**Inspection robot for substations**

**Who and why**
- Power utilities run unmanned high-voltage yards. Staff drive out to read gauges and look for hot joints.
- They want a wheeled robot that patrols outdoors and sends pictures and temperatures back.
- We expect to sell 200 a year.

**Driving**
- At least 1 m/s on concrete and firm gravel; ramps to 12°; 80 mm ground clearance.
- Turns round on a path 1.1 m wide and passes a 600 mm gate.
- At most 1.0 m long, 1.1 m tall and 110 kg.
- 36 V system, 300 W mean draw, 5 hours per charge. Battery exchanged on site with hand tools.

**Looking**
- Carries our daylight zoom camera (480 g) and thermal camera (520 g). Each is up to 62 mm square and 131 mm long, with two 1/4-20 threads 60 mm apart in its foot.
- 2 kg reserve at each camera's window.
- Lenses at least 0.7 m up when level; view all round, from 25° below level to 80° above.
- Returns to a gauge within 0.2° and holds its aim unpowered.
- Clear windows in rain and frost.

**Safety**
- Stops for people and objects in its path at any speed. A touch at either end stops travel that way.
- One button stops all movement. A stopped robot can be pushed away.

**Surroundings**
- Outdoors all year, IP55.
- Existing dock: two sprung contacts, 80 mm apart and 235 mm above ground, 10 A, reaching 120 mm in over the robot's rear edge. No live metal off the dock.

**Cost and making**
- Build cost below 20,000 euros, cameras included.
- We are a sheet-metal and machining shop. No single tool may cost more than 5,000 euros.

---

**Turning on a narrow path**

The 1.1 m path settles the running gear. With a steered axle, a 348 mm wheelbase and 35° of lock, the outer front corner sweeps a circle of about 1.9 m. Two driven wheels with castors would turn on the spot, but castors dig into gravel. I take four equal driven wheels and skid-steer them. The corners then sweep about 0.94 m.

Skidding is also the hardest load on the drives. At 110 kg and a friction of 0.7, the scrub needs 1,080 N × 0.7 × 174/430 = 306 N a side, or 24.5 N m at each 160 mm wheel. A 12° ramp with rolling drag and 1 m/s² of acceleration needs only about 370 N in all. I choose a 200 W servo motor with a 40:1 reducer: 0.64 N m × 40 × 0.9 = 23 N m rated, 46 N m peak. A turn is short, so it may use the peak. At 66 rpm the robot does 1.1 m/s.

Two straight gear motors, each about 200 mm long, don't fit across the 330 mm inside the tub. Right-angle reducers let the motors stand upright. The reducer should not carry skid loads, so each axle has its own turned housing with two 6205 bearings, 41 mm apart between centres. If only two wheels carry the robot, a wheel sees 540 N down and 380 N sideways. The outer bearing then takes about 2.4 kN, against a static rating near 7.8 kN, and the 25 mm 42CrMo4 axle sees about 50 MPa, or 150 with a notch factor of 3, against a fatigue strength of at least 300.

**Keeping the weight low**

The 18 kg battery goes between the axles on floor rails, under a hatch. It holds 36 V × 50 Ah = 1,800 Wh, and five hours at 300 W take 1,500. Electronics fill the bays in front and behind, on rubber-mounted laminate shelves.

The centre of mass, with payload, comes out near 355 mm up and 138 mm behind the front axle, an estimate to be confirmed. Downhill the rear wheels would lift at about 370 N of braking. The drivers therefore brake with no more than the rated torque. Once the rear wheels unload, the front pair gives 2 × 23/0.16 = 290 N, so a stop should not tip the robot.

The tub is folded and welded 5052 sheet, 3 mm thick, on a 4 mm floor. Welding moves it, so it doesn't locate the drives. An 8 mm 6061 plate on each side has both housing seats bored in one set-up, and bulkheads lap onto cleats with play.

**Bodywork without moulds**

A moulded deck would look smooth, but its tool costs far more than 5,000 euros. I fold the deck covers, hatch, sensor box and mast from 5052 sheet, with flat facets and welded corners. An extrusion die is affordable where one section saves much milling, so the head's hood and the camera tubes are 6063 extrusions. Both tubes come from one section, turned end for end. Seats for bearings and seals are milled or turned from 6061. Rim halves are spun from DC01, and gaskets are cut on steel-rule dies.

**Two cameras on one shaft**

One wide housing in front of the head would hang all its weight on one side of the tilt axis. I put a housing on each side, with a hollow shaft through the head between them. A bought outdoor positioner would eat into the 20,000 euros, so I build one worm drive and use it for both pan and tilt.

The aim must hold unpowered. A spur or planetary drive would need a brake. A single-start worm of 18 mm pitch diameter and module 1.25 has a lead angle of 4°, and greased steel on bronze locks there. Its stock wheel has 60 teeth, and a 2:1 belt makes 120:1 from a NEMA 17 stepper.

Tilt: 2 kg at each window, 126 mm from the axis, asks 5 N m. The drive gives 0.17 × 120 × 0.45 = 9 N m, which leaves 4 N m for seal drag and the housings' own imbalance. If the seals take 1 N m, the estimated 8.4 kg may sit 36 mm off the axis. Pan: about 0.5 kg m² brought to 60°/s in 0.3 s needs under 2 N m plus seal drag, against 7.5 N m. Under a 3 g sideways jolt the head, 18 kg with payload, loads a pan bearing with about 2.6 kN; a 6906 stands about 4.5 kN.

The worm thread is cut 0.08 mm thin. At the wheel's 37.5 mm radius that is 0.12° of play. The fork that holds the worm slides 0.5 mm each way to set the mesh, and an absolute encoder reads each output.

**Water, frost and wires**

Head and housings form one sealed room with lip seals on the moving joints. It breathes through a membrane vent past silica gel, changed yearly. Each housing has a 10 W heater; the glass window also has a wiper. The chassis makes more heat, so two filtered fans breathe under welded cowls, and one-way drains empty the floor.

Endless panning needs a slip ring, which hangs in the neck. Leads from the head board and the slip ring drop through 14 mm ports into the tilt shaft's 18 mm bore. The camera plugs measure 12 × 4.2 mm, so they pass. Everything for the upper body crosses the bay lid in two round plugs.

**Stopping**

The stop button has two contacts, each with its own relays and its own channel into the drivers. It cuts wheels, head and wiper, and the spring brakes close. A shrouded button opens the brakes while it is held, so the robot can be pushed. Contact edges are wired through the power board to the drivers' travel limits, so a touch stops that direction and leaves the other free.

The front edge stands only 5 mm ahead of the bumper. It needs 2 mm to switch, 0.5 for delay and 1.3 to stop from 0.05 m/s. It protects at creep speed only. From 1.1 m/s the robot needs 1.1²/2 = 0.6 m, so the controller must slow down on its sonars and scanner.

The dock plates are nickel-plated copper on an acetal block, on a one-way battery port of their own, so they are dead off the dock. Each plate's screw sits 18 mm inboard of the plate's middle, where its sunk head would lie right under the dock's contact.

**Building and reaching things**

The welded tub gets its side plates, bumpers and wheel drives first, then bulkheads and wired shelves. The deck frame closes it, and the battery drops in from above. Wheels, sensor box and neck follow. The head is built up on the neck: base and pan drive, board, hood, right cheek with the tilt drive, left cheek, then the housings. The mast and the hatch go on last.

The battery comes out after four star knobs, its plug and a strap on four screws. For electronics work the battery and the wheels come off, the lid's two plugs are pulled and the whole upper body lifts away. Reaching the head board means removing the thermal housing and the left cheek. Rim bolts are reached only with the wheel off. I accept these because they are rare jobs.

**Check against the brief**

- Speed: met, 1.1 m/s. Ramps: met on torque, 575 N against 370.
- Clearance: met, 94 mm under the floor drains. Turning: about 0.94 m about the robot's middle, which leaves 80 mm a side; a skid turn wanders on gravel, so this is to be tested. Gate: met, 515 mm over the bumpers and 538 over the head's full swing.
- Length: met, 864 mm, about 880 with the head swung forward. Height: met, 968 mm at the worst tilt.
- Mass: my sum of the pieces is about 98 kg, which is under 110; to be weighed.
- Five hours and 300 W: a new, warm battery suffices, with a sixth to spare; the draw is to be tested. Frost and age can take more than that, so its size has to be worked out for both. LiFePO4 mustn't be charged below 0 °C either: it needs a heater, which isn't in the model yet. Battery exchange: to be tested; on its way up the battery passes the sensor box's cover with 2 mm to spare. The cover's screws are sunk, as raised heads, at least 2.2 mm high, could catch it. The lid's opening leaves the battery 2.5 mm of play, so it can still catch on the cover's lower edge if it isn't lifted straight; a ramp must be added under that edge.
- Cameras and reserve: to be tested; the tilt torque suffices if imbalance and seal drag stay within the allowance above. The cameras fit: 131 mm long in 220 mm tubes, on holes 60 mm apart. Pictures and temperatures go out by the mast's radio, whose range in a yard is to be tested.
- Lens height: met, 807 mm level. Tilt: met, −30° to +90°. Pan is endless, but the mast crosses each camera's view in a sector behind, so all-round view is missed until the robot turns. Is a turn on the spot for such gauges acceptable to the buyer? If not, the mast, with its scanner and radio, must come down out of the view.
- 0.2° return: to be tested; play alone takes 0.12°. Unpowered hold: to be tested under vibration. A hard sideways jolt can overcome the 300 N springs that locate the tilt shaft and bind its mesh: at 3 g, 12.4 kg with payload push with 365 N. The shaft must be clamped both ways at its right bearing.
- Clear windows and IP55: to be tested. The germanium has no wiper, and at 80° up its 3 mm recess holds rain over some 17 mm of the pane, which hides heat. That is a miss until it gets a flush pane and a wiper.
- Stopping for anything at any speed: missed. The scanner faces rearward, so only the four sonars, 552 mm up, watch the way ahead, and a low object can be hit at full speed. A safety laser scanner low at each end must stop travel that way, with a field that shortens with speed and leaves creep to the bumper, or the dock and the foot of a ramp would halt the robot. Its range has to be worked out for a 12° descent, and it adds to the cost. Touch stop: missed for anything that doesn't reach the contact edges, which lie between 146 and 166 mm above ground. Where they are touched they stop that direction, but they prevent a hard blow only at creep speed. Each end needs a soft contact bumper over its full width and height, open only for the low scanner, the marker lamps, the deck's vents, the rear controls and the dock's contacts; its depth has to be worked out, against length, turning circle and dock reach.
- Stop button: to be tested; its relay circuit is planned but not drawn. Pushing: missed with a flat battery, as the brakes open only with a live one; the force to turn four reducers backwards is to be tested. A small reserve battery, its size to be worked out, must feed the brake release when the main one is flat.
- Dock: reach met, with the plates 110 mm inside the rear edge, and they are dead off the dock. The dock's contacts land on plain plate, their middles 11 mm clear of the screw heads; the 10 A is to be tested.
- Cost: not costed, so the 20,000 euros aren't shown; parts and hours have to be priced for 200 a year. The shared worm drive, the shared tube section, equal wheel drives and folded bodywork serve it. Tool limit: to be confirmed with die prices.

The model that follows doesn't yet have the low scanners, the full-height bumpers, the reserve battery, the battery's heater and ramp, the tilt shaft's clamp or the thermal window's flush pane and wiper, and I can't release the robot to you without all of them. The verdicts above on mass, clearance, length, turning, gate and dock reach are for the robot as drawn, and have to be worked out again with them. The mast stays as it is until you answer on the view behind.

design.py (build123d, millimetres) builds the pieces and their assembly, and ends with product, the parts list, where each made piece names the folder of its shop programs. Its other words: bodies: what moves as one, the first standing still; joins: how the copies of a body hold; joints: a tree, each at 0 in the pose drawn; flexible: thin and springy; couples: gears, screws, belts and cables; rolls: how it runs on the floor; cables: drawn only; order: each copy with the way it comes from, and how far; show: about six seconds of the product at work; along: threaded on before the wire is fixed; yearly: how many are made in a year; spec: the ratings, loads, sizes and flows of such a product; drives: what moves each axis; tools: tool points with their payload. Part 1 of 5:

FILE: design.py
"""Four-wheel substation inspection robot. It drives toward -y; +x is its own left."""

from math import asin, atan, cos, degrees, pi, radians, sin, sqrt, tan

from build123d import *


# ---- Pose and axes
PAN, TILT = 27, 17
PAN_Y, TILT_Z = -182, 789
TILT_DOWN, TILT_UP, TILT_OVER = -30, 90, 3
WHEEL_X, WHEEL_Y, TYRE_R = 215, 174, 160

# ---- Fasteners: ISO coarse pitches, ISO 273 clearance holes, ISO 4762 heads
PITCH = {3: 0.5, 4: 0.7, 5: 0.8, 6: 1, 8: 1.25}
CLEAR = {3: 3.4, 4: 4.5, 5: 5.5, 6: 6.6, 8: 9}
LOOSE = {4: 5.5, 6: 7.5}  # for screws that join two folded or welded pieces
CAMERA_THREAD = 6.35  # 1/4-20 UNC
HEAD = {3: 5.5, 4: 7, 5: 8.5, 6: 10, CAMERA_THREAD: 9.5, 8: 13}
KEY = {3: 2.5, 4: 3, 5: 4, 6: 5, 8: 6}
CLINCH_HOLE, SMALL_CLINCH_HOLE, KEYWAY_W, LEAD_IN = 8.7, 5.4, 8.05, 0.5
CLINCH_POST = {3: 4.2, 4: 7.1}  # self-clinching standoffs and their holes
DOWEL, DOWEL_L, DOWEL_TIGHT, DOWEL_SLIP, DOWEL_DEPTH = 4, 14, 3.98, 4.01, 6.5  # ISO 2338 in reamed holes
BEND_R = {0.5: 2, 1.5: 1.5, 2: 2, 3: 4, 4: 5, 6: 8}  # inside radius for each sheet thickness
EDGE_BREAK = 0.3  # on cut edges that a hand meets; small pieces are tumbled instead
# ---- Seals: gaskets are squeezed 20%, O-rings 20 to 25%, foam 33%
GASKET_T, GASKET_GAP = 1.5, 1.2
THICK_GASKET_T, STOP_T = 2, 1.6  # ISO 7089 washers in these gaskets carry the screws' force
CORD, CORD_GAP, CORD_GROOVE = 2, 1.5, 2.5
FOAM_T, FOAM_GAP, SILL_T, SILL_GAP = 8, 5.4, 2, 1.35  # soft EPDM sponge, 20 kPa at a quarter
SPONGE_T, SPONGE_GAP = 3, 2  # the same sponge, with closed cells, under the service covers

# ---- Chassis tub
TUB_X, TUB_Y, TUB_CORNER, TUB_Z, WALL_T, FLOOR_T = 168, 305, 45, 100, 3, 4
SEAM_Y = 30
LID_X, LID_Y, LID_CORNER, LID_Z, LID_T, LID_OPENING = 197, 325, 61, 379, 4, (155, 102)
RIM_T = 6
RIM_Z = LID_Z - LID_T - STOP_T
FLOOR_Z, INNER_X = TUB_Z + FLOOR_T, TUB_X - WALL_T
LID_SCREWS = [(s * x, k * y) for s in (-1, 1) for k in (-1, 1) for x, y in ((183, 103), (183, 185), (176, 268), (104, 315))]
LID_GUIDE = (45, 95.5)  # beyond this x the opening narrows, and steers the battery past its posts
LID_PLUG_Y, LID_PLUG_L, LID_BUSH = -140, 50, (56, -222)
BREATHER_Z = 342
DRAIN_Y, DRAIN_PORT, DRAIN_NUT, DRAIN_SLOT = -275, 2.5, (17, 5), (3.5, 2)
FRAME_T, FRAME_Z0, FRAME_Z1, FRAME_Y, BULKHEAD_Y, BULKHEAD_T = 8, FLOOR_Z + 0.5, 244, 235, 99, 10
FRAME_SCREW_Z, CLEAT, FRAME_PLAY = (118, 176, 232), (25, 20), 2
LAP_X, LAP_Z, LAP_HOLE, LAP_SINK = 141, (138, 212), 8.2, (14, 5)  # wide holes take up 1 mm a side of the tub's width
BULKHEAD_X, CLEAT_Y = INNER_X - FRAME_T - FRAME_PLAY, BULKHEAD_Y + (BULKHEAD_T + CLEAT[1]) / 2
BATTERY_X, BATTERY_Y, BATTERY_H, RAIL, RAIL_T, RAIL_BACK = 150, 93, 235, 30, 3, 5.5
BUS, BUS_SCREW_X = (90, 26, 24), 36  # distribution block on the rear bulkhead
STRAP_W, STRAP_T, STRAP_SCREW_X, POST_H, PAD_T = 60, 4, 18, 100, 3
STRAP_Z = FRAME_Z1 + POST_H
MOUNT_H, SHELF_T = 20, 8
SHELF_Z = FLOOR_Z + MOUNT_H + SHELF_T
MOUNTS = [(s * x, -y) for s in (-1, 1) for x, y in ((122, 232), (42, 132))]
# Electronics on the shelves: size, centre and turn; each has two feet 6 beyond its ends
DRIVER, DRIVER_AT = (30, 70, 120), [(-85, -252), (85, -252)]
COMPUTER, COMPUTER_AT = (116, 48, 120), (-26, -215, 90)
CONTROLLER, CONTROLLER_AT = (116, 36, 90), (26, -215, 90)
CONTACTOR, CONTACTOR_AT = (40, 36, 62), (0, -139, 0)
CONVERTER, CONVERTER_AT = (76, 38, 60), (0, -181, 0)
POWER_BOARD, POWER_BOARD_Y, BOARD_T, BOARD_EDGE, STANDOFF_H = (100, 80), -246, 1.6, 4.5, 8
POWER_PLUGS = {"stop button": (-31, 32), "inlet": (-16, 31), "contactor": (-2, 32), "mast": (11, 32), "head": (25, 31),
               "computer": (35, -34), "fan": (25, -34), "lamp": (15, -34), "reset": (5, -34), "drivers": (-9, -34), "controller": (-25, -34), "brake release": (-33, 22),
               "front left edge": (-45, 7), "rear left edge": (-45, -7), "front right edge": (45, 7), "rear right edge": (45, -7)}
PANEL_Z, PANEL_PITCH, PANEL_HOLE = 315, 55, 22.3
PANEL_SEAL_T, PANEL_SEAL_GAP = 1, 0.8
PANEL_PLACES = [((k - 1.5) * PANEL_PITCH, PANEL_Z) for k in range(4)]
CHARGE_Z, CHARGE_SIZE, CONTACT_X, CONTACT_SIZE, CONTACT_HOLE = 235, (190, 56, 16), 40, (64, 34, 6), 24
POST_X = 22  # the dock's contacts land at CONTACT_X, clear of the screws in the posts
CHARGE_SCREWS, CHARGE_RING = [(s * x, k * 22) for s in (-1, 1) for k in (-1, 1) for x in (POST_X, 84)], 28
POST_D, POST_COLLAR, POST_L = 10, 16, 23  # brass post behind each dock plate

# ---- Wheel drive, along its axle from the tub's outer face
SPIGOT_D, HOUSING_D, HOUSING_T, NOSE_D, NOSE_Z, HOUSING_END = 84, 116, 8, 60, 33, -40
HOUSING_PCD, HOUSING_RING, REDUCER_PCD, REDUCER_PILOT = 96, 110, 70, 55
AXLE_D, AXLE_TAIL_D, COLLAR_D, AXLE_NUT = 25, 20, 30, 16
BEARING_D, BEARING_W, BEARING_IN, BEARING_OUT = 52, 15, -32, 9  # 6205
SEAL_D, SEAL_W, SEAL_STOP, SEAL_LEAD = 47, 7, 44, 1.2
SEAL_Z = NOSE_Z - SEAL_W - 0.5
HUB_Z0, HUB_Z1, HUB_D, HUB_BOSS, HUB_T = 35, 56, 108, 50, 8
AXLE_END, AXLE_TAIL, TAIL_KEY_Z, WASHER_T = 83, -72, -56, 6
REDUCER_SQ, MOTOR_SQ, MOTOR_TOP = 66, 60, 203
# ---- Wheel
RIM_LIP_R, RIM_HALF, DISC_T, RIM_PCD = 87.5, 33, 2, 90
RIM_LINE = [(58, DISC_T), (70, 11), (74, 17), (74, 25), (79, 31), (RIM_LIP_R, RIM_HALF)]  # 152 bead seat
RIM_RADII = (6, 6, 6, 4, 4)
TYRE_W, TYRE_WALL, TYRE_RIBS, BEAD_GRIP = 80, 7, 6, 1.6
VALVE_HOLE = 8.5
WELD_NUT, WELD_NUT_PILOT = (14, 6.5), 10.5  # DIN 929 M8

# ---- Bumpers
BUMPER_Y, BUMPER_X, BUMPER_SWEEP, BUMPER_WING, REAR_WING = 427, 147, 20, 116, 88
BUMPER_Z0, BUMPER_Z1, CARRIER_T, RAMP, TONGUE_L, TONGUE_X = 170, 209, 4, 38, 102, 70
BUMPER_BOLTS, BUMPER_BOLT_Z, GUSSET_X, REAR_CARRIER_T = (-95, -35, 35, 95), 133, 60, 6
BAR_X, BAR_H, BAR_T = 118, 30, 16  # tapped bar on each end wall
BUMPER_ROOT = TUB_Y + BAR_T
MARKER_AT, MARKER_Z, LAMP_HOLE = 21, 189, 16.3
RIB_PITCH, RIBS, RIB_AT, RIB_L, RIB_H = 19, 6, 58, 70, 2
EDGE_H, EDGE_W, EDGE_SOFT, EDGE_PROUD, EDGE_RAIL = 18, 34, 22, 5, 6
REAR_SET_BACK = 15  # the rear edges stand 20 clear of their plate
EDGE_SCREWS = [(70, -404), (205, -381)]
LEAD_X, LEAD_Y, LEAD_Z, BUSH_HOLE = 42, -380, 192, 12

# ---- Deck
DECK_Z, DECK_X, DECK_Y, DECK_DIAGONAL, DECK_START = 459, 122, 263, 355, 112
SIDE_SLOPE, END_SLOPE, EAVE_Z, LIP, COVER_T, BRIDGE_T = 45, 50, 379, 8, 2, 4
VENT_W, VENT_H, VENT_PITCH, VENT_Z = 38, 17, 74, 415
END_SCREW_PITCH, END_SCREW_Z, SIDE_SCREW_Y, SIDE_SCREW_Z = 65, 388, 204, 444
HANDLE_Y, HANDLE_Z, HANDLE_L, HANDLE_H, HANDLE_W, HANDLE_SCREW, HANDLE_SEAT = 185, 400, 124, 31, 18, 49, 4
HATCH_Z, HATCH_Y, KNOB_Y, KNOB_Z = 425, 110.5, 70, 397
KNOB_SLOT = 3  # down the slope, so that the knobs start before the foam is squeezed
HATCH_RAIL_X, HATCH_RAIL_L, LINER_X, LINER_Z = 170, 184, 168, LID_Z + FOAM_GAP
PLATE_T, CABLE_HOLE = 8, 30
FAN_Y, FAN_H, FAN_PITCH, FAN_HOLE, FAN_COLLAR, FAN_COLLAR_H = -252, 25, 50, 57, 37, 12
COWL_X, COWL_Y, COWL_H = 43, (-293, -200), 33
PLATE_Z = DECK_Z + PLATE_T
PLATE_SCREWS = [(s * 104, -y) for s in (-1, 1) for y in (138, 215)]

# ---- Sensor box
BOX, BOX_Z0, BOX_Z1, SHELL_T, PANEL_T = 82, PLATE_Z + STOP_T, 618, 3, 2
WING_X, WING_Z0, WING_Z1, WING_ROOT, WING_SWEEP = 156, 527, 576, 98, 12
SONAR_Z, SONAR_X, SONAR_OUT, SONAR_HOLE = 552, 72, 27, 20.3
BOX_SCREW, BOX_OPENING = 43, 100
BOX_COVER, BOX_COVER_Z = (76, 68), 544
BOX_COVER_SCREWS = [(s * 66, k * 58) for s in (-1, 0, 1) for k in (-1, 0, 1) if s or k]
BOX_DOOR = (56, 48)

# ---- Mast
MAST_X, MAST_Y0, MAST_Y1, MAST_CORNER, MAST_TOP, MAST_T, FOOT_T = 64, 150, 232, 12, 860, 3, 8
MAST_Z0, MAST_Z1 = PLATE_Z + FOOT_T, MAST_TOP - MAST_T
MAST_SCREW_Y, MAST_SCREW_Z, MAST_PLAY = 216, (500, 665, 835), 0.2
FOOT_SCREWS = [(s * 40, y) for s in (-1, 1) for y in (170, 212)]
RADIO, RADIO_Z, RADIO_STRAP_Z, RADIO_STRAP_W, RADIO_SCREW_X = (68, 42, 150), 670, (628, 733), 16, 44
AERIAL_BOX, AERIAL_Y, AERIAL_Z, AERIAL_SCREW = (48, 38, 60), 209, 565, (30, 20)
BEACON_Z, SCANNER_Z = 815, 712
SCANNER_SCREWS, STOP_Z, MIKE_Z = [(s * 35, z) for s in (-1, 1) for z in (15, 75)], 610, 535

# ---- Neck and head
NECK, NECK_FLANGE, NECK_T, NECK_Z, NECK_SCREW = 102, 136, 7, 662, 58
NECK_PORT_Z = 17
NECK_ROOF, NECK_RING_R, SPINDLE_PILOT, SPINDLE_FLANGE, SPINDLE_PCD, SLIP_PCD, SLIP_L = 18, 6.5, 48, 78, 64, 35, 38
PILOT_Z, FLANGE_Z, NUT_THREAD = NECK_Z - 5, NECK_Z + 6, 12
SLIP_SEAL = 20  # bore of the O-ring on the slip ring's flange
HEAD_X, HEAD_Y, BARREL_R, BASE_Z0, BASE_Z1, BASE_CHAMFER = 85, 75, 89, 670, 692, 18
CHEEK_T, HOOD_T, BOSS_D, BOSS_H = 12, 3.5, 56, 8
CHEEK_X = HEAD_X - CHEEK_T
HOOD_X = CHEEK_X - GASKET_GAP
HOOD_PORTS = [(81 * sin(radians(a)), 81 * cos(radians(a))) for a in (-90, -25, 25, 90)]
CHEEK_SCREWS, CHEEK_DOWELS, CHEEK_SCREW_Z = (-50, 0, 50), (-25, 25), 702
HEAD_RIB_T, HEAD_RIB_H, HEAD_RIB_Y, SEAL_STRIP = 10, 16, HEAD_Y - HOOD_T - 0.3, 4.5
SHAFT_D, SHOULDER_D, RACE_D, RACE_W, LIP_D, PAN_SEAL_D = 30, 35, 47, 9, 42, 52  # 6906
RACE_SEAT, RACE_SLIDE, WAVE_H = RACE_D - 0.02, RACE_D + 0.02, 2.2  # N7; H7 and wave washers for the bearing that floats
WAVES, WAVE_WASHERS, WAVE_T = 4, 2, 0.5
PAN_RACE_Z, LONG_SPACER, SHORT_SPACER, SHAFT_END, TILT_KEY_X = 682, 12, 4.5, 119, 96
WHEEL_SEAT = SHAFT_D + 0.05  # s6
STOP_R, STOP_PIN, STOP_GROOVE = 32, 6, (7.5, 4)
SHAFT_PORTS, SHAFT_PORT_D = (28, 48), 14  # one for each housing's leads
STOP_SEAT = STOP_PIN - 0.02
HEAD_COVER, HEAD_COVER_Z, HEAD_COVER_T, HEAD_COVER_CHAMFER = (70, 21), 715.5, 35, 10
HEAD_COVER_SCREW, HEAD_COVER_SEAT, HEAD_COVER_RIM, HEAD_COVER_WALL, HEAD_DOOR, HEAD_VENT_X = (55, 13), 19, 2, 5, (46, 12), 33
DESICCANT, DESICCANT_T, DESICCANT_X = (32, 10), 18, -11
HEAD_BOARD, HEAD_BOARD_AT, BOARD_POST = (90, 50), (43, -20, 734), 6  # it faces the left cheek
BOARD_BRACKET_RIM, BOARD_BRACKET_FOOT, BOARD_BRACKET_SCREWS = 1.5, 19, [(53, -48), (53, 8)]
HEAD_PLUGS = {"tilt motor": (-31, 20), "inlet": (-15.5, 20), "daylight": (4, 20), "thermal": (18.5, 20), "pan motor": (31, 20), "pan ring": (-40, -9), "tilt ring": (40, -9)}
# ---- Worm drive, the same for pan and tilt; z runs along the wheel's axis from the mounting face
MODULE, TEETH, WORM_PD, WORM_L, GEAR_W, TOOTH_W, WORM_Z = 1.25, 60, 18, 30, 14, 10, 32
WORM_CHAMFER = 3  # to below the root, so that the thread runs out blunt at both ends
BACKLASH = 0.08  # the worm is cut so much thinner: 0.12 degrees at the wheel
FORK_SLIDE, WHEEL_SHIM = 0.5, 0.5  # the fork moves so far each way; the shim, 0.3 to 0.7, is chosen to bring the wheel's throat level with the worm
WORM_Y, LEAD = (MODULE * TEETH + WORM_PD) / 2, pi * MODULE
GEAR_Z, RING_T = WORM_Z - GEAR_W / 2, 6
RING_Z = GEAR_Z + GEAR_W
FORK_IN, FORK_OUT, FORK_W, FORK_H, FORK_EAR, FORK_T = 28, 37, 36, 50, 52, 8
FORK_SCREWS = [(s * 47, WORM_Y + y) for s, y in ((-1, -11), (-1, 11), (1, 11))]
FORK_DOWELS = [(s * 47, WORM_Y + y) for s, y in ((-1, 0), (1, -11))]  # they keep the worm square and take its thrust
FORK_SLOTS = (FORK_SCREWS, CLEAR[4]), (FORK_DOWELS, DOWEL + 0.04)
FORK_SEAT, WORM_SHIM = 21.99, 0.5  # 608, K7; the shim is chosen to take out the bearings' end float
MOTOR_PLATE_T, PLATE_SCREW, NEMA_PITCH, WORM_END = 3, 13, 31, 60
BELT_C, PULLEY_X, PULLEY_TEETH = 48.6, 44.5, (40, 20)  # GT2, 158 long
READER_SCREWS, READER_Z = [(-7, -46), (7, -46)], 40

# ---- Camera housings; their own z is the line of sight
CAMERA_X, CAMERA_R, CROWN_Y, CREASE_Y, KEEL_Y, KEEL_X = 160, 64, 24, -13, -53, 34
TUBE_Z, TUBE_T, SIDE_RIB, TOP_RIB = 110, 3, 13, 7
CAP_Z = TUBE_Z + GASKET_GAP
FACE_T, VISOR_LOW, VISOR_SLANT, VISOR_T, REAR_T, REAR_WALL = 14, 19, 10, 4, 22, 4
PORTS = [(s * x, y) for s in (-1, 1) for x, y in ((30, -43.5), (39, 63))]
PORT_SINK = (8, 4.5)
WINDOW_Y, BEZEL_D, BEZEL_T, BEZEL_PCD = 18, 84, 9, 78
GLASS, GERMANIUM = (70, 64, 62, 72), (55, 48, 48, 55.5)  # across the pane, the bezel's opening, the clear view and the bezel's bore
PANE_T, PANE_STEP = 3, 3  # the rim of a pane, and how far it lies behind the face
PANE_SEAT_Z = FACE_T - PANE_STEP - PANE_T - GASKET_GAP
TILT_HUB_D, TILT_HUB_T, TILT_SPIGOT, TILT_SCREWS = 76, 10, 44, [(s * 29, y) for s in (-1, 1) for y in (-7, 7)]
SLEEVE_D, SLEEVE_L, TILT_SEAL_D = 40, 9, 52  # the DIN 3760 lip seal runs on the hub's sleeve, so both ends of the keyway lie in the dry room
SPIGOT_GROOVE_Z, SPIGOT_L, HUB_SCREW_X, HUB_SCREW_R = 9.5, 25, 114.5, 21.4
MOUTH_D, MOUTH_L, MOUTH_ANGLE = 46, 7, 30  # the hub's O-ring passes the tube's slanted side free, and a cone leads it into its bore
MOUTH_CONE = (MOUTH_D - TILT_SPIGOT) / 2 / tan(radians(MOUTH_ANGLE))
HUB_X = CAMERA_X - CAMERA_R
PURGE_AT = (-7, 41)  # the screw in the thermal housing's side: dry air goes in here for the leak test and the purge, and leaves by the head's vent
TRAY_W, TRAY_T, TRAY_Y, CAMERA_SCREWS, HEATER_Z, HEATER_L = 50, 3, -39, [(0, 10), (0, 70)], -56, 30
HEATER_SCREWS = [(-12, HEATER_Z), (12, HEATER_Z)]
JUNCTION_BOARD, JUNCTION_Z, JUNCTION_POST = (38, 32), -92, 8  # at the tray's rear end
JUNCTION_PLUGS = {"inlet": (0, 11), "heater": (12, 0), "camera": (1, 0), "lamp": (-11, 0), "wiper": (0, -10)}
TRAY_SCREWS = [(s * 22.5, z) for s in (-1, 1) for z in (-60, 60)]
CAMERA_BACKS, CAMERA_PLUGS, CAMERA_PLUG = (-25, -20), [(-9, 28), (9, 28)], (12, 4.2, 6)
LAMP_D, LAMP_FRONT, SADDLE_T, SADDLE_W, LAMP_SCREWS, LAMP_LEAD_Z = 46, 112, 5, 30, (30, 85), -40
LAMP_BACK, LAMP_GLAND, LAMP_FLUTES = -8, 9, (12, 88)
LAMP_Y = CROWN_Y + CAMERA_R + SADDLE_T + LAMP_D / 2
SHIELD_R, SHIELD_T, SHIELD_Z, SHIELD_SCREWS, SHIELD_NOTCH = 65, 1.5, (-108, 124), (-70, 70), (40, 16)
WIPER_AT, WIPER_PARK, WIPER_SWEEP, WIPER_HUB_Z, BLADE_L = (-45, -14), 15, 75, 11, 63
ARM_T, ARM_W, ARM_KNEE, ARM_DIP, ARM_REACH, ARM_SCREWS, PIN_DROP = 0.5, 6, 21, 8, 31, [(0, 6.5), (0, 13)], 4
ARM_FREE = 3  # degrees that the arm is bent further than it sits: 1.4 N on the blade
PIN_Y = ARM_KNEE + ARM_REACH * cos(radians(ARM_DIP)) - PIN_DROP * sin(radians(ARM_DIP))
PIN_Z = WIPER_HUB_Z + ARM_T - ARM_REACH * sin(radians(ARM_DIP)) - PIN_DROP * cos(radians(ARM_DIP))

LOW, HIGH = (Align.CENTER, Align.CENTER, Align.MIN), (Align.CENTER, Align.CENTER, Align.MAX)
CUT = Mode.SUBTRACT


# ======== Features ========

def at(origin, normal=(0, 0, 1), x=None):
    """A work plane."""
    return Plane(origin, x or ((0, 1, 0) if abs(normal[0]) > 0.99 else (1, 0, 0)), normal)


def level(z, way=1):
    return at((0, 0, z), (0, 0, way))


def outline(points):
    """A face through corners (x, y), or (x, y, radius) where one is rounded."""
    face = Face(Wire.make_polygon([p[:2] for p in points]))
    for x, y, r in [p for p in points if len(p) == 3]:
        face = face.fillet_2d(r, [face.vertices().sort_by_distance((x, y, 0))[0]])
    return face if face.normal_at().Z > 0 else -face


def mirrored(half):
    """Corners of the +x half, followed by their images."""
    return half + [(-p[0], *p[1:]) for p in half[::-1] if p[0]]


def oblong(x0, x1, y0, y1, r=None):
    return outline([(x, y, r) if r else (x, y) for x, y in ((x0, y0), (x1, y0), (x1, y1), (x0, y1))])


def centred(half, r):
    return oblong(-half[0], half[0], -half[1], half[1], r)


def octagon(x, y, corner):
    return mirrored([(x - corner, -y), (x, corner - y), (x, y - corner), (x - corner, y)])


def ring_of(pcd, count=4, start=45):
    return [(pcd / 2 * cos(radians(start + k * 360 / count)), pcd / 2 * sin(radians(start + k * 360 / count))) for k in range(count)]


def square_of(x, y=None):
    return [(a * x, b * (y or x)) for a in (-1, 1) for b in (-1, 1)]


def prism(plane, face, height, mode=Mode.ADD):
    extrude(plane * face, amount=abs(height), dir=plane.z_dir * (1 if height > 0 else -1), mode=mode)


def turned(points, plane=Plane.XY, mode=Mode.ADD):
    """Revolves corners (radius, z) about the plane's normal."""
    revolve(plane * (Plane.XZ * outline(points)), Axis(plane.origin, plane.z_dir), mode=mode)


def boss(plane, points, d, height, mode=Mode.ADD):
    with Locations(*[plane.location * Pos(*p) for p in points]):
        Cylinder(d / 2, abs(height), align=LOW if height > 0 else HIGH, mode=mode)


def holes(plane, points, d, depth):
    boss(plane, points, d, -depth, CUT)


def tapped(plane, points, m, depth):
    """Blind tapped holes, drilled three pitches deeper."""
    holes(plane, points, m, depth)
    holes(plane, points, m - PITCH[m], depth + 3 * PITCH[m])


def sunk(plane, points, m, depth):
    """Clearance holes for ISO 10642 heads."""
    holes(plane, points, CLEAR[m], depth)
    with Locations(*[plane.location * Pos(*p) for p in points]):
        Cone(m / 2, 1.12 * m, 0.62 * m, align=HIGH, mode=CUT)


def dowelled(plane, points, d):
    """Blind reamed holes, drilled deeper."""
    holes(plane, points, d, DOWEL_DEPTH)
    holes(plane, points, DOWEL - 0.2, DOWEL_DEPTH + 1)


def lead_in(plane, d):
    """A chamfer at the mouth of a bore."""
    with Locations(plane):
        Cone(d / 2, d / 2 + LEAD_IN, LEAD_IN, align=HIGH, mode=CUT)


def keyseat(plane, width, length, depth):
    """DIN 6885 A seat, along the plane's x."""
    with BuildSketch(plane) as seat:
        SlotOverall(length, width)
    extrude(seat.sketch, amount=-depth, mode=CUT)


def fold(parent, a, b, angle, t, points, short=0):
    """Bends a flange off the edge a-b of a sheet whose metal lies left of that edge and under the plane.
    points: its outline, x about the edge's middle and y from the sharp corner. A positive angle folds toward the metal."""
    r, a, b = BEND_R[t], Vector(a), Vector(b)
    skin = r + t if angle > 0 else r
    back, half, way = skin * tan(radians(abs(angle) / 2)), (b - a).length / 2, (b - a).normalized()
    edge = Plane(parent.from_local_coords((a + b) / 2), parent.x_dir * -way.X + parent.y_dir * -way.Y, parent.z_dir)
    prism(edge, oblong(-half, half, -back, 0), -t, CUT)
    start = Plane(edge.from_local_coords((0, -back, 0)), edge.x_dir, edge.y_dir)
    axis = Axis(edge.from_local_coords((0, -back, -skin if angle > 0 else skin)), edge.x_dir * (-1 if angle > 0 else 1))
    revolve(start * oblong(short - half, half - short, 0, t), axis, abs(angle))
    flange = Plane(edge.origin, edge.x_dir, edge.z_dir * cos(radians(angle)) + edge.y_dir * sin(radians(angle)))
    prism(flange, (outline(points) & oblong(-999, 999, back, 999)).face(), -t)
    return flange


def break_edges(sheet, shortest):
    """The brush breaks a large sheet's cut edges on both faces; round holes and the short edges in bend reliefs stay as cut."""
    normals = {}
    for face in sheet.faces():
        for edge in face.edges():
            if edge.length > shortest and not edge.is_closed:
                normals.setdefault(edge, []).append(face.normal_at(edge @ 0.5))
    chamfer([edge for edge, pair in normals.items() if len(pair) == 2 and abs(pair[0].dot(pair[1])) < 0.5], EDGE_BREAK)


def leaf(width, length, r=None):
    """A plain flange's outline."""
    return [(-width / 2, 0), (width / 2, 0), *[(s * width / 2, length, r) if r else (s * width / 2, length) for s in (1, -1)]]


def onto(plane, points):
    """Points of the piece as they lie on a work plane."""
    return [tuple(plane.to_local_coords(Vector(p)))[:2] for p in points]


# ======== Chassis ========

def tub_wall(length):
    """An end wall at -y with its two corners and sides of that length."""
    height, z, flat = RIM_Z - RIM_T - TUB_Z, (RIM_Z - RIM_T + TUB_Z) / 2, TUB_X - TUB_CORNER
    end, slant = at((0, -TUB_Y, z), (0, -1, 0)), TUB_CORNER * sqrt(2)
    prism(end, oblong(-flat, flat, -height / 2, height / 2), -WALL_T)
    for s in (-1, 1):
        corner = fold(end, (s * flat, -s * height / 2), (s * flat, s * height / 2), 45, WALL_T, leaf(height, slant))
        fold(corner, (height / 2, slant), (-height / 2, slant), 45, WALL_T, leaf(height, length))
        side = at((s * TUB_X, -WHEEL_Y, TYRE_R), (s, 0, 0))
        holes(side, [(0, 0)], SPIGOT_D + 4, WALL_T)  # the side plate, not this wall, locates the wheel drive
        holes(side, ring_of(HOUSING_PCD), 9, WALL_T)
    holes(end, [(s * LEAD_X, LEAD_Z - z) for s in (-1, 1)], BUSH_HOLE, WALL_T)


def make_front_wall(brushed=True):
    with BuildPart() as p:
        tub_wall(TUB_Y - TUB_CORNER + SEAM_Y)
        for s in (-1, 1):
            holes(at((s * TUB_X, 0, BREATHER_Z), (s, 0, 0)), [(0, 0)], 12, WALL_T)
        if brushed:
            break_edges(p.part, 3 * WALL_T)
    return p.part


def corner_facet(s):
    return at((s * (TUB_X - TUB_CORNER / 2), TUB_CORNER / 2 - TUB_Y, PANEL_Z), (s / sqrt(2), -1 / sqrt(2), 0), (1, s, 0))


def make_rear_wall(brushed=True):
    with BuildPart() as p:
        tub_wall(TUB_Y - TUB_CORNER - SEAM_Y)
        end = at((0, -TUB_Y, 0), (0, -1, 0))
        holes(end, PANEL_PLACES, PANEL_HOLE, WALL_T)
        for s in (-1, 1):
            holes(corner_facet(s), [(0, 0)], PANEL_HOLE, WALL_T)  # reset button and brake release
        holes(end, [(s * POST_X, CHARGE_Z) for s in (-1, 1)], CONTACT_HOLE, WALL_T)
        holes(end, [(x, CHARGE_Z + z) for x, z in CHARGE_SCREWS], CLEAR[4], WALL_T)
        if brushed:
            break_edges(p.part, 3 * WALL_T)
    return p.part


def tub_inside(play=0.1):
    inside = octagon(INNER_X - play, TUB_Y - WALL_T - play, TUB_CORNER - WALL_T * (2 - sqrt(2)))
    return outline([(*c, BEND_R[WALL_T]) for c in inside])


def make_floor():
    with BuildPart() as p:
        prism(level(0), tub_inside(), FLOOR_T)
        holes(level(FLOOR_T), [(x, s * y) for x, y in MOUNTS for s in (-1, 1)], CLEAR[6], FLOOR_T)
        holes(level(FLOOR_T), [(0, DRAIN_Y), (0, -DRAIN_Y)], 12.2, FLOOR_T)
    return p.part


def lid_plan():
    return outline([(*c, 6) for c in octagon(LID_X, LID_Y, LID_CORNER)])


def make_top_rim(brushed=True):
    with BuildPart() as p:
        prism(level(0), lid_plan(), -RIM_T)
        prism(level(0), tub_inside(-0.2), -RIM_T, CUT)
        holes(level(0), LID_SCREWS, LOOSE[6], RIM_T)
        if brushed:
            break_edges(p.part, 3 * RIM_T)
    return p.part


def make_bumper_bar():
    """Welded on an end wall, which closes its threads: a bumper comes off from outside"""
    with BuildPart() as p:
        prism(level(0), oblong(-BAR_X, BAR_X, -BAR_H / 2, BAR_H / 2), BAR_T)
        holes(level(BAR_T), [(x, 0) for x in BUMPER_BOLTS], 8, BAR_T)
    return p.part


def bumper_line(inset, wing):
    """Corners of the fascia's +x half, that far behind its face."""
    sweep = radians(BUMPER_SWEEP)
    return [(BUMPER_X - inset * tan(sweep / 2), inset - BUMPER_Y), (BUMPER_X + wing * cos(sweep) - inset * sin(sweep), wing * sin(sweep) + inset * cos(sweep) - BUMPER_Y)]


def bumper_plate(wing, t, set_back=0):
    top, (corner, tip) = level(BUMPER_Z0), bumper_line(set_back, wing)
    prism(top, outline(mirrored([corner, tip, (tip[0], tip[1] + 28, 4), (BAR_X, -350, 15), (BAR_X, -BUMPER_ROOT)])), -t)
    foot = fold(top, (BAR_X, -BUMPER_ROOT), (-BAR_X, -BUMPER_ROOT), 90, t, leaf(2 * BAR_X, 54, 6))
    holes(foot, [(x, BUMPER_Z0 - BUMPER_BOLT_Z) for x in BUMPER_BOLTS], CLEAR[8], t)
    holes(top, mirrored(EDGE_SCREWS), 4, t)
    holes(top, [(s * LEAD_X, LEAD_Y) for s in (-1, 1)], BUSH_HOLE, t)  # leads of the contact edges


def make_front_bumper_plate(brushed=True):
    with BuildPart() as p:
        bumper_plate(BUMPER_WING, CARRIER_T)
        if brushed:
            break_edges(p.part, 3 * CARRIER_T)
    return p.part


def make_rear_bumper_plate(brushed=True):
    with BuildPart() as p:
        bumper_plate(REAR_WING, REAR_CARRIER_T, REAR_SET_BACK)
        if brushed:
            break_edges(p.part, 3 * REAR_CARRIER_T)
    return p.part


def make_bumper_shell(brushed=True):
    with BuildPart() as p:
        h, mitre = BUMPER_Z1 - BUMPER_Z0, cos(radians(RAMP)) * tan(radians(BUMPER_SWEEP / 2))
        fascia, root = at((0, -BUMPER_Y, BUMPER_Z0), (0, -1, 0)), 44
        prism(fascia, oblong(-BUMPER_X, BUMPER_X, 0, h), -COVER_T)
        ramp = fold(fascia, (BUMPER_X, h), (-BUMPER_X, h), 90 - RAMP, COVER_T, short=2, points=mirrored(
            [(BUMPER_X - 0.5, 0), (BUMPER_X - 0.5 - mitre * root, root), (TONGUE_X + 14, root + 8, 35), (TONGUE_X, TONGUE_L, 8)]))
        for k in range(RIBS):  # slots for the ribs
            keyseat(at(ramp.from_local_coords(((k - (RIBS - 1) / 2) * RIB_PITCH, RIB_AT)), tuple(ramp.z_dir), tuple(ramp.y_dir)), WALL_T + 0.2, RIB_L - 6, COVER_T)
        for s in (-1, 1):
            low, half = h - 3, BUMPER_WING / 2
            wing = fold(fascia, (s * BUMPER_X, low / 2 - s * low / 2), (s * BUMPER_X, low / 2 + s * low / 2), BUMPER_SWEEP, COVER_T,
                        [(s * low / 2, 0), (s * (low / 2 - h), 0), (s * (low / 2 - h), BUMPER_WING), (s * low / 2, BUMPER_WING)])
            crest = s * (low / 2 - h)
            fold(wing, (crest, half + s * half), (crest, half - s * half), 90 - RAMP, COVER_T, short=4,
                 points=[(-s * (half - 0.5), 0), (s * (half - 3), 0), (s * (half + 2), 26, 4), (-s * (half - 0.5 - mitre * root), root)])
            fold(wing, (low / 2, BUMPER_WING), (-low / 2, BUMPER_WING), 90 - BUMPER_SWEEP, COVER_T, leaf(low - 3, 22), short=1.5)
            holes(wing, [(s * (low / 2 - MARKER_Z + BUMPER_Z0), MARKER_AT)], LAMP_HOLE, COVER_T)
        if brushed:
            break_edges(p.part, 3 * COVER_T)
    return p.part


def make_bumper_rib():
    """Stands in a slot of the tongue and is welded from behind."""
    with BuildPart() as p:
        end = RIB_L / 2
        prism(level(-WALL_T / 2), outline(mirrored([(end - 5, -COVER_T), (end - 5, 0), (end, 0), (end, 0.8), (end - 4, RIB_H, 6)])), WALL_T)
    return p.part


def make_bumper_gusset():
    """Its heel stands against the end wall, so a blow doesn't bend the plate's fold."""
    with BuildPart() as p:
        under = lambda run: (run - BUMPER_Y, BUMPER_Z1 + run * tan(radians(RAMP)) - COVER_T / cos(radians(RAMP)))
        prism(Plane.YZ.offset(-WALL_T / 2), outline([(12 - BUMPER_Y, BUMPER_Z0), (-TUB_Y - 0.2, BUMPER_Z0), (-TUB_Y - 0.2, 235, 10), under(78), under(12)]), WALL_T)
        holes(Plane.YZ.offset(WALL_T / 2), [(LEAD_Y, LEAD_Z)], BUSH_HOLE, WALL_T)  # marker lamp's lead
    return p.part


# ======== Deck ========

def deck_corners(z, skin=0):
    """Corners of an end cover's +x half at a height, on a skin that far inside the outer one."""
    side = DECK_X + (DECK_Z - z) / tan(radians(SIDE_SLOPE)) - skin / sin(radians(SIDE_SLOPE))
    end = DECK_Y + (DECK_Z - z) / tan(radians(END_SLOPE)) - skin / sin(radians(END_SLOPE))
    diagonal = DECK_DIAGONAL + (side - DECK_X) * sqrt(2)
    return [(diagonal - end, -end), (side, side - diagonal), (side, -DECK_START)]


def side_slope(s, y, z):
    """The deck's side at that place; x runs along the robot."""
    return at((s * deck_corners(z)[1][0], y, z), (s * sin(radians(SIDE_SLOPE)), 0, cos(radians(SIDE_SLOPE))), (0, s, 0))


def end_slope(z):
    return at((0, deck_corners(z)[0][1], z), (0, -sin(radians(END_SLOPE)), cos(radians(END_SLOPE))))


def down_slope(z, slope, top=DECK_Z):
    return (top - z) / sin(radians(slope))


def vents(facet, places, slope):
    with BuildSketch(facet) as moons:
        with Locations(*[(x, down_slope(VENT_Z, slope)) for x in places]):
            Circle(VENT_W / 2)
        with Locations((0, down_slope(VENT_Z, slope) + VENT_H - VENT_W / 2)):
            Rectangle(300, 30, align=(Align.CENTER, Align.MIN), mode=CUT)
    extrude(moons.sketch, amount=-COVER_T, mode=CUT)


def make_deck_cover(brushed=True):
    with BuildPart() as p:
        top, upper, lower = level(DECK_Z), mirrored(deck_corners(DECK_Z)), mirrored(deck_corners(EAVE_Z))
        prism(top, outline(upper), -COVER_T)
        for k, slope in ((3, SIDE_SLOPE), (4, SIDE_SLOPE), (5, END_SLOPE), (0, SIDE_SLOPE), (1, SIDE_SLOPE)):
            a, b = Vector(upper[k]), Vector(upper[(k + 1) % 6])
            along = lambda c: (Vector(c) - (a + b) / 2).dot((a - b).normalized())
            seam_a, seam_b, run = 0.7 * (k != 3), 0.7 * (k != 1), down_slope(EAVE_Z, slope)  # seams welded and ground
            x0, x1 = along(lower[(k + 1) % 6]) + seam_b, along(lower[k]) - seam_a
            facet = fold(top, a, b, slope, COVER_T, [(along(b) + seam_b, 0), (along(a) - seam_a, 0), (x1, run), (x0, run)], short=1.2)
            fold(facet, (x1, run), (x0, run), 90 - slope, COVER_T, leaf(x1 - x0 - 0.6, LIP), short=1.2)
            if k == 5:
                vents(facet, (-VENT_PITCH, 0, VENT_PITCH), slope)
            elif k in (0, 4):
                vents(facet, [(x0 + x1) / 4], slope)
        holes(end_slope(END_SCREW_Z), [(k * END_SCREW_PITCH, 0) for k in (-1, 0, 1)], LOOSE[4], COVER_T)
        for s in (-1, 1):
            holes(side_slope(s, -SIDE_SCREW_Y, SIDE_SCREW_Z), [(0, 0)], LOOSE[4], COVER_T)
            holes(side_slope(s, -HANDLE_Y, HANDLE_Z), [(-HANDLE_SCREW, 0), (HANDLE_SCREW, 0)], LOOSE[6], COVER_T)
        holes(top, PLATE_SCREWS, LOOSE[6], COVER_T)
        holes(top, [(0, PAN_Y)], CABLE_HOLE, COVER_T)
        if brushed:
            break_edges(p.part, 1.5 * COVER_T)
    return p.part


def make_hatch(brushed=True):
    with BuildPart() as p:
        top, x, run = level(HATCH_Z), deck_corners(HATCH_Z)[1][0], down_slope(EAVE_Z, SIDE_SLOPE, HATCH_Z)
        prism(top, oblong(-x, x, -HATCH_Y, HATCH_Y), -COVER_T)
        for s in (-1, 1):
            side = fold(top, (s * x, -s * HATCH_Y), (s * x, s * HATCH_Y), SIDE_SLOPE, COVER_T, leaf(2 * HATCH_Y, run))
            fold(side, (HATCH_Y, run), (-HATCH_Y, run), 90 - SIDE_SLOPE, COVER_T, leaf(2 * HATCH_Y, LIP))
            for y in (-KNOB_Y, KNOB_Y):
                seat = side_slope(s, y, KNOB_Z)
                keyseat(Plane(seat.from_local_coords((0, -KNOB_SLOT / 2)), seat.y_dir, seat.z_dir), LOOSE[6], LOOSE[6] + KNOB_SLOT, COVER_T)
        if brushed:
            break_edges(p.part, 3 * COVER_T)
    return p.part


def make_handle():
    with BuildPart() as p:
        end, side = HANDLE_L / 2, Plane.XZ.offset(-HANDLE_W / 2)
        prism(side, outline(mirrored([(end, 0), (end, 7, 6), (end - 24, HANDLE_H, 45)])), HANDLE_W)
        prism(side, outline(mirrored([(end - 22, 0), (end - 33, HANDLE_H - 10, 18)])), HANDLE_W, CUT)
        rims = p.edges().filter_by(lambda e: abs(abs(e.center().Y) - HANDLE_W / 2) < 0.01)
        chamfer(rims, 2)
        feet = [(-HANDLE_SCREW, 0), (HANDLE_SCREW, 0)]
        boss(level(HANDLE_SEAT), feet, 11, HANDLE_H, CUT)
        holes(level(HANDLE_SEAT), feet, CLEAR[6], HANDLE_SEAT)
    return p.part


def deck_plate():
    (x0, y0), (x1, y1), (_, y2) = deck_corners(DECK_Z, 2.5)
    prism(level(0), outline(mirrored([(x0, y0, 4), (x1, y1, 4), (x1, y2, 2)])), -PLATE_T)
    sunk(level(0), PLATE_SCREWS, 6, PLATE_T)
    holes(level(0), [(0, PAN_Y)], CABLE_HOLE, PLATE_T)


def make_front_deck_plate():
    with BuildPart() as p:
        deck_plate()
        holes(at((0, PAN_Y, 0)), square_of(BOX_SCREW), 6, PLATE_T)
    return p.part


def make_rear_deck_plate():
    with BuildPart() as p:
        deck_plate()
        sunk(level(-PLATE_T, -1), FOOT_SCREWS, 6, PLATE_T)
    return p.part


# ======== Sensor box, about the pan axis ========

def box_shell(plane, rise, front):
    """Top or bottom of the column, with its sides and the wings' skins; front: the sign of y that faces ahead."""
    y, reach = BOX - PANEL_T, WING_X - PANEL_T - BOX
    root = WING_ROOT - PANEL_T * tan(radians(WING_SWEEP / 2)) - BOX
    swept = y - (reach - root) * tan(radians(WING_SWEEP))
    prism(plane, oblong(-BOX, BOX, -y, y), -SHELL_T)
    for s in (-1, 1):
        side, f = fold(plane, (s * BOX, -s * y), (s * BOX, s * y), 90, SHELL_T, leaf(2 * y, rise)), -s * front
        fold(side, (y, rise), (-y, rise), -90, SHELL_T, [(-f * y, 0), (f * y, 0), (f * y, root, 3), (f * swept, reach, 2.2), (-f * y, reach)])


def make_box_top():
    with BuildPart() as p:
        top = level(BOX_Z1)
        box_shell(top, BOX_Z1 - WING_Z1, -1)
        prism(top, oblong(-BOX_OPENING / 2, BOX_OPENING / 2, -BOX_OPENING / 2, BOX_OPENING / 2, 8), -SHELL_T, CUT)
        holes(top, square_of(NECK_SCREW), CLINCH_HOLE, SHELL_T)
    return p.part


def make_box_bottom():
    with BuildPart() as p:
        bottom = level(BOX_Z0, -1)
        box_shell(bottom, WING_Z0 - BOX_Z0, 1)
        holes(bottom, square_of(BOX_SCREW), CLEAR[6], SHELL_T)
        holes(bottom, [(0, 0)], CABLE_HOLE, SHELL_T)
    return p.part


def box_cross(x):
    r = BEND_R[SHELL_T]
    return outline(mirrored([(BOX, BOX_Z0, r + SHELL_T), (BOX, WING_Z0, r), (x, WING_Z0), (x, WING_Z1), (BOX, WING_Z1, r), (BOX, BOX_Z1, r + SHELL_T)]))


def make_box_front(brushed=True):
    with BuildPart() as p:
        front, h, z = at((0, -BOX, 0), (0, -1, 0)), WING_Z1 - WING_Z0, (WING_Z0 + WING_Z1) / 2
        run = (WING_X - WING_ROOT) / cos(radians(WING_SWEEP))
        prism(front, box_cross(WING_ROOT), -PANEL_T)
        for s in (-1, 1):
            wing = fold(front, (s * WING_ROOT, z - s * h / 2), (s * WING_ROOT, z + s * h / 2), WING_SWEEP, PANEL_T, leaf(h, run))
            fold(wing, (h / 2, run), (-h / 2, run), 90 - WING_SWEEP, PANEL_T, leaf(h, 2 * BOX - PANEL_T - run * sin(radians(WING_SWEEP))))
            holes(wing, [(s * (z - SONAR_Z), SONAR_OUT)], SONAR_HOLE, PANEL_T)
            holes(front, [(s * SONAR_X, SONAR_Z)], SONAR_HOLE, PANEL_T)
        if brushed:
            break_edges(p.part, 3 * PANEL_T)
    return p.part


def make_box_back(brushed=True):
    with BuildPart() as p:
        prism(at((0, BOX, 0), (0, -1, 0)), box_cross(WING_X), PANEL_T)
        door = at((0, BOX, BOX_COVER_Z), (0, 1, 0))
        prism(door, centred(BOX_DOOR, 8), -PANEL_T, CUT)
        holes(door, BOX_COVER_SCREWS, CLINCH_POST[4], PANEL_T)
        if brushed:
            break_edges(p.part, 3 * PANEL_T)
    return p.part


def make_box_cover():
    """Comes off for the plugs of the sonars and the slip ring. It seats on eight standoffs, which set the sponge's squeeze.
    Its screws are sunk, because the battery passes close by on its way out."""
    with BuildPart() as p:
        prism(level(0), centred(BOX_COVER, 4), SHELL_T)
        sunk(level(SHELL_T), BOX_COVER_SCREWS, 4, SHELL_T)
    return p.part


def make_cover_gasket():
    """Sponge: 300 N squeeze it by 1 mm, and the cover bows less than a tenth of that between its screws."""
    with BuildPart() as p:
        prism(level(0), centred(BOX_COVER, 4), SPONGE_T)
        prism(level(0), centred(BOX_DOOR, 8), SPONGE_T, CUT)
        holes(level(SPONGE_T), BOX_COVER_SCREWS, CLINCH_POST[4] + 0.4, SPONGE_T)
    return p.part


# ======== Mast ========

def mast_plan():
    r = BEND_R[MAST_T] + MAST_T
    return outline(mirrored([(MAST_X - MAST_CORNER, MAST_Y0, r), (MAST_X, MAST_Y0 + MAST_CORNER, r), (MAST_X, MAST_Y1, 1)]))


def make_mast_shell(brushed=True):
    with BuildPart() as p:
        h, z, flat, slant = MAST_Z1 - MAST_Z0, (MAST_Z0 + MAST_Z1) / 2, MAST_X - MAST_CORNER, MAST_CORNER * sqrt(2)
        front = at((0, MAST_Y0, z), (0, -1, 0))
        prism(front, oblong(-flat, flat, -h / 2, h / 2), -MAST_T)
        for s in (-1, 1):
            corner = fold(front, (s * flat, -s * h / 2), (s * flat, s * h / 2), 45, MAST_T, leaf(h, slant))
            side = fold(corner, (h / 2, slant), (-h / 2, slant), 45, MAST_T, leaf(h, MAST_Y1 - MAST_Y0 - MAST_CORNER))
            holes(side, onto(side, [(0, MAST_SCREW_Y, k) for k in MAST_SCREW_Z]), LOOSE[4], MAST_T)
            holes(side, onto(side, [(0, AERIAL_Y - AERIAL_SCREW[0], AERIAL_Z + k * AERIAL_SCREW[1]) for k in (-1, 1)]), SMALL_CLINCH_HOLE, MAST_T)
            holes(side, onto(side, [(0, AERIAL_Y - 8, AERIAL_Z)]), BUSH_HOLE, MAST_T)  # aerial lead
            holes(front, [(s * RADIO_SCREW_X, k - z) for k in RADIO_STRAP_Z], SMALL_CLINCH_HOLE, MAST_T)
        holes(front, [(0, BEACON_Z - z), (0, RADIO_Z - z)], LAMP_HOLE, MAST_T)
        if brushed:
            break_edges(p.part, 3 * MAST_T)
    return p.part

def make_mast_back():
    """Comes off for the mast's plugs; its lower joint is left open as a drain."""
    with BuildPart() as p:
        h, z, x = MAST_Z1 - MAST_Z0 - 1, (MAST_Z0 + MAST_Z1) / 2, MAST_X - MAST_T - MAST_PLAY
        back = at((0, MAST_Y1, z), (0, 1, 0), (-1, 0, 0))
        prism(back, oblong(-x, x, -h / 2, h / 2), -MAST_T)
        for s in (-1, 1):
            side = fold(back, (s * x, -s * h / 2), (s * x, s * h / 2), 90, MAST_T, leaf(h, 25, 3))
            holes(side, onto(side, [(0, MAST_SCREW_Y, k) for k in MAST_SCREW_Z]), SMALL_CLINCH_HOLE, MAST_T)
        holes(back, [(k, SCANNER_Z + up - z) for k, up in SCANNER_SCREWS], CLEAR[5], MAST_T)
        holes(back, [(0, SCANNER_Z + 45 - z), (0, MIKE_Z - z)], LAMP_HOLE, MAST_T)
        holes(back, [(0, STOP_Z - z)], PANEL_HOLE, MAST_T)
    return p.part


def make_mast_foot():
    with BuildPart() as p:
        prism(level(0), mast_plan(), FOOT_T)
        holes(level(FOOT_T), FOOT_SCREWS, 6, FOOT_T)
        holes(level(FOOT_T), [(0, -PAN_Y)], CABLE_HOLE, FOOT_T)
    return p.part


def make_mast_cap():
    with BuildPart() as p:
        prism(level(0), mast_plan(), MAST_T)
    return p.part


def make_radio_strap():
    with BuildPart() as p:
        t, w = 1.5, RADIO_STRAP_W / 2
        x, face = RADIO[0] / 2 + t + 0.3, level(RADIO[1] + t)
        prism(face, oblong(-x, x, -w, w), -t)
        for s in (-1, 1):
            leg = fold(face, (s * x, -s * w), (s * x, s * w), 90, t, leaf(2 * w, RADIO[1]))
            fold(leg, (w, RADIO[1]), (-w, RADIO[1]), -90, t, leaf(2 * w, 14, 2))
            holes(level(t), [(s * RADIO_SCREW_X, 0)], CLEAR[4], t)
    return p.part


def aerial_bracket(s):
    """A small box on the mast's side, open below; z points away from the mast and s * x ahead."""
    (out, w, h), t = AERIAL_BOX, COVER_T
    face = level(out)
    prism(face, oblong(-w / 2, w / 2, -h / 2, h / 2), -t)
    top = fold(face, (w / 2, h / 2), (-w / 2, h / 2), 90, t, leaf(w - 4.4, out), short=4.5)
    for k in (-1, 1):
        side = fold(face, (k * w / 2, -k * h / 2), (k * w / 2, k * h / 2), 90, t, leaf(h, out - t * (k == s)), short=4.5)
        if k == s:
            fold(side, (h / 2, out - t), (-h / 2, out - t), -90, t, leaf(h, 18, 3))
    holes(level(t), [(s * AERIAL_SCREW[0], k * AERIAL_SCREW[1]) for k in (-1, 1)], CLEAR[4], t)
    holes(top, [(0, out / 2)], 12, t)


def make_left_aerial_bracket():
    with BuildPart() as p:
        aerial_bracket(-1)
    return p.part


def make_right_aerial_bracket():
    with BuildPart() as p:
        aerial_bracket(1)
    return p.part


# ======== Neck and head, about the pan axis ========

def neck_ring_line(offset=0):
    """The O-ring under the neck runs outside its screws."""
    r = NECK_RING_R + offset
    return oblong(-NECK_SCREW - r, NECK_SCREW + r, -NECK_SCREW - r, NECK_SCREW + r, r)


NECK_PORTS = [at((x * NECK / 2, y * NECK / 2, NECK_PORT_Z), (x, y, 0)) for x, y in ((1, 0), (0, 1), (-1, 0), (0, -1))]  # blanked by screws


def make_neck():
    with BuildPart() as p:
        h = NECK_Z - BOX_Z1
        prism(level(0), oblong(-NECK_FLANGE / 2, NECK_FLANGE / 2, -NECK_FLANGE / 2, NECK_FLANGE / 2, 10), NECK_T)
        prism(level(0), oblong(-NECK / 2, NECK / 2, -NECK / 2, NECK / 2, 14), h)
        prism(level(0), oblong(-44, 44, -44, 44, 12), h - NECK_ROOF, CUT)  # room for the slip ring
        holes(level(h), [(0, 0)], SPINDLE_PILOT, NECK_ROOF)
        holes(level(h), [(0, 0)], SPINDLE_PILOT + 2 * CORD_GROOVE, CORD_GAP)  # seat of an O-ring
        prism(level(0), (neck_ring_line(CORD_GROOVE / 2) - neck_ring_line(-CORD_GROOVE / 2)).face(), CORD_GAP, CUT)
        tapped(level(h), ring_of(SPINDLE_PCD), 5, 12)
        holes(level(NECK_T), square_of(NECK_SCREW), CLEAR[6], NECK_T)
        for port in NECK_PORTS:
            holes(port, [(0, 0)], 4, 8)
    return p.part


def make_head_base():
    with BuildPart() as p:
        top, race_top = level(BASE_Z1), PAN_RACE_Z + 2 * RACE_W + LONG_SPACER
        prism(top, oblong(-HEAD_X, HEAD_X, -HEAD_Y, HEAD_Y), BASE_Z0 - BASE_Z1)
        chamfer(p.edges().group_by(Axis.Z)[0], BASE_CHAMFER)
        boss(top, [(0, 0)], BOSS_D, race_top + 3 - BASE_Z1)
        for s in (-1, 1):  # ribs that pilot the hood, end flush with it and take the cheeks
            prism(top, oblong(s * (HOOD_X - HEAD_RIB_T), s * HOOD_X, -HEAD_RIB_Y, HEAD_RIB_Y, 0.5), HEAD_RIB_H)
            flank = at((s * HOOD_X, 0, CHEEK_SCREW_Z), (s, 0, 0))
            holes(flank, [(y, 0) for y in CHEEK_SCREWS], 5, HEAD_RIB_T)
            holes(flank, [(y, 0) for y in CHEEK_DOWELS], DOWEL_TIGHT, HEAD_RIB_T)
        boss(level(BASE_Z0), [(0, 0)], PAN_SEAL_D, SEAL_W + 0.5, CUT)
        boss(level(BASE_Z0), [(0, 0)], RACE_SEAT, race_top - BASE_Z0, CUT)
        holes(level(race_top + 3), [(0, 0)], LIP_D, 3)
        holes(level(PAN_RACE_Z), [(0, 0)], 49.5, 1.85)  # DIN 472 groove
        lead_in(level(BASE_Z0, -1), PAN_SEAL_D)
        lead_in(level(BASE_Z0 + SEAL_W + 0.5, -1), RACE_SEAT)
        tapped(top, FORK_SCREWS, 4, 7)
        dowelled(top, FORK_DOWELS, DOWEL_TIGHT)
        tapped(top, READER_SCREWS, 3, 7)
        tapped(top, BOARD_BRACKET_SCREWS, 4, 7)
    return p.part


def head_side(inset=0, gap=SILL_GAP):
    """Outline of the head seen along the tilt axis, about that axis; it ends that gap above the base."""
    with BuildSketch() as side:
        Circle(BARREL_R - inset)
        Rectangle(2 * (HEAD_Y - inset), TILT_Z - BASE_Z1 - gap, align=(Align.CENTER, Align.MAX))
        fillet(side.vertices().filter_by(lambda v: BASE_Z1 - TILT_Z + 2 < v.Y < -1), 10 + inset)
    return side.face()


def stop_arc(s):
    """Start and sweep of the groove that the stop pin runs in."""
    sweep = TILT_UP - TILT_DOWN + 2 * TILT_OVER
    return s * (TILT_UP + TILT_DOWN) / 2 - 90 - sweep / 2, sweep


def cheek_seat(s):
    """Bore and depth of the bearing's seat: the right one holds the shaft, the left one floats."""
    return (RACE_SLIDE, RACE_W + WAVE_H) if s > 0 else (RACE_SEAT, RACE_W)


CHEEK_PINS = [(x, CHEEK_SCREW_Z - TILT_Z) for x in CHEEK_DOWELS]


def cheek(s):
    """z points from the inner face into the head, y up; s is the side."""
    outer, sill = level(-CHEEK_T, -1), BASE_Z1 - TILT_Z
    prism(level(0), head_side(gap=0.3), -CHEEK_T)
    prism(level(0), oblong(-58, 58, sill + SEAL_STRIP + 0.5, sill + HEAD_RIB_H, 3), GASKET_GAP)  # this pad meets the rib and sets the gasket's squeeze
    dowelled(level(GASKET_GAP), CHEEK_PINS, DOWEL_SLIP)
    boss(level(0), [(0, 0)], BOSS_D, BOSS_H)
    holes(level(BOSS_H), [(0, 0)], *cheek_seat(s))
    holes(level(BOSS_H), [(0, 0)], LIP_D, BOSS_H + CHEEK_T)
    holes(outer, [(0, 0)], TILT_SEAL_D, SEAL_W + 0.5)  # seat of the lip seal
    lead_in(level(BOSS_H), cheek_seat(s)[0])
    lead_in(outer, TILT_SEAL_D)
    with BuildLine(mode=Mode.PRIVATE):
        path = CenterArc((0, 0), STOP_R, *stop_arc(s))
    with BuildSketch(mode=Mode.PRIVATE) as groove:
        SlotArc(path, STOP_GROOVE[0])
    prism(level(-CHEEK_T), groove.face(), STOP_GROOVE[1], CUT)
    sunk(outer, [(x, -y) for x, y in HOOD_PORTS], 4, CHEEK_T)
    sunk(outer, [(x, TILT_Z - CHEEK_SCREW_Z) for x in CHEEK_SCREWS], 5, CHEEK_T + GASKET_GAP)


def make_right_cheek():
    with BuildPart() as p:
        cheek(-1)
        drive = at((0, 0, 0), x=(0, 1, 0))
        tapped(drive, FORK_SCREWS, 4, 7)
        dowelled(drive, FORK_DOWELS, DOWEL_TIGHT)
        tapped(drive, READER_SCREWS, 3, 7)
    return p.part


def board_holes(size):
    return square_of(size[0] / 2 - BOARD_EDGE, size[1] / 2 - BOARD_EDGE)


def make_left_cheek():
    """Carries no lead: it comes off to show the head board with all its plugs."""
    with BuildPart() as p:
        cheek(1)
    return p.part


def screw_port(x, y, toward):
    """An open M4 port of an extrusion, in the current sketch; its slit faces that way."""
    with Locations(Location((x, y), toward)):
        Circle((4 - PITCH[4]) / 2, mode=CUT)
        Rectangle(6, 1.7, align=(Align.MIN, Align.CENTER), mode=CUT)


def hood_section(wall=HOOD_T, ports=True, gap=SILL_GAP):
    with BuildSketch() as section:
        add(head_side(0, gap))
        add(head_side(wall, gap), mode=CUT)
        for x, y in HOOD_PORTS:
            inward = degrees(atan(y / x)) + 180 * (x > 0)
            with Locations(Location((x, y), inward)):
                SlotCenterPoint((-1.25, 0), (0, 0), 9)
            if ports:
                screw_port(x, y, inward)
    return section.face()


def make_hood():
    with BuildPart() as p:
        prism(level(-HOOD_X), hood_section(), 2 * HOOD_X)
        for s in (-1, 1):
            holes(level(s * HOOD_X, s), [(x, s * y) for x, y in HOOD_PORTS], 4, 12)
        door = at((HEAD_Y, HEAD_COVER_Z - TILT_Z, 0), (1, 0, 0), (0, 0, 1))
        prism(door, centred(HEAD_DOOR, 6), -HOOD_T, CUT)
        holes(door, square_of(*HEAD_COVER_SCREW), SMALL_CLINCH_HOLE, HOOD_T)
    return p.part


def head_cover_plan(inset=0):
    return centred([half - inset for half in HEAD_COVER], 12 - inset)
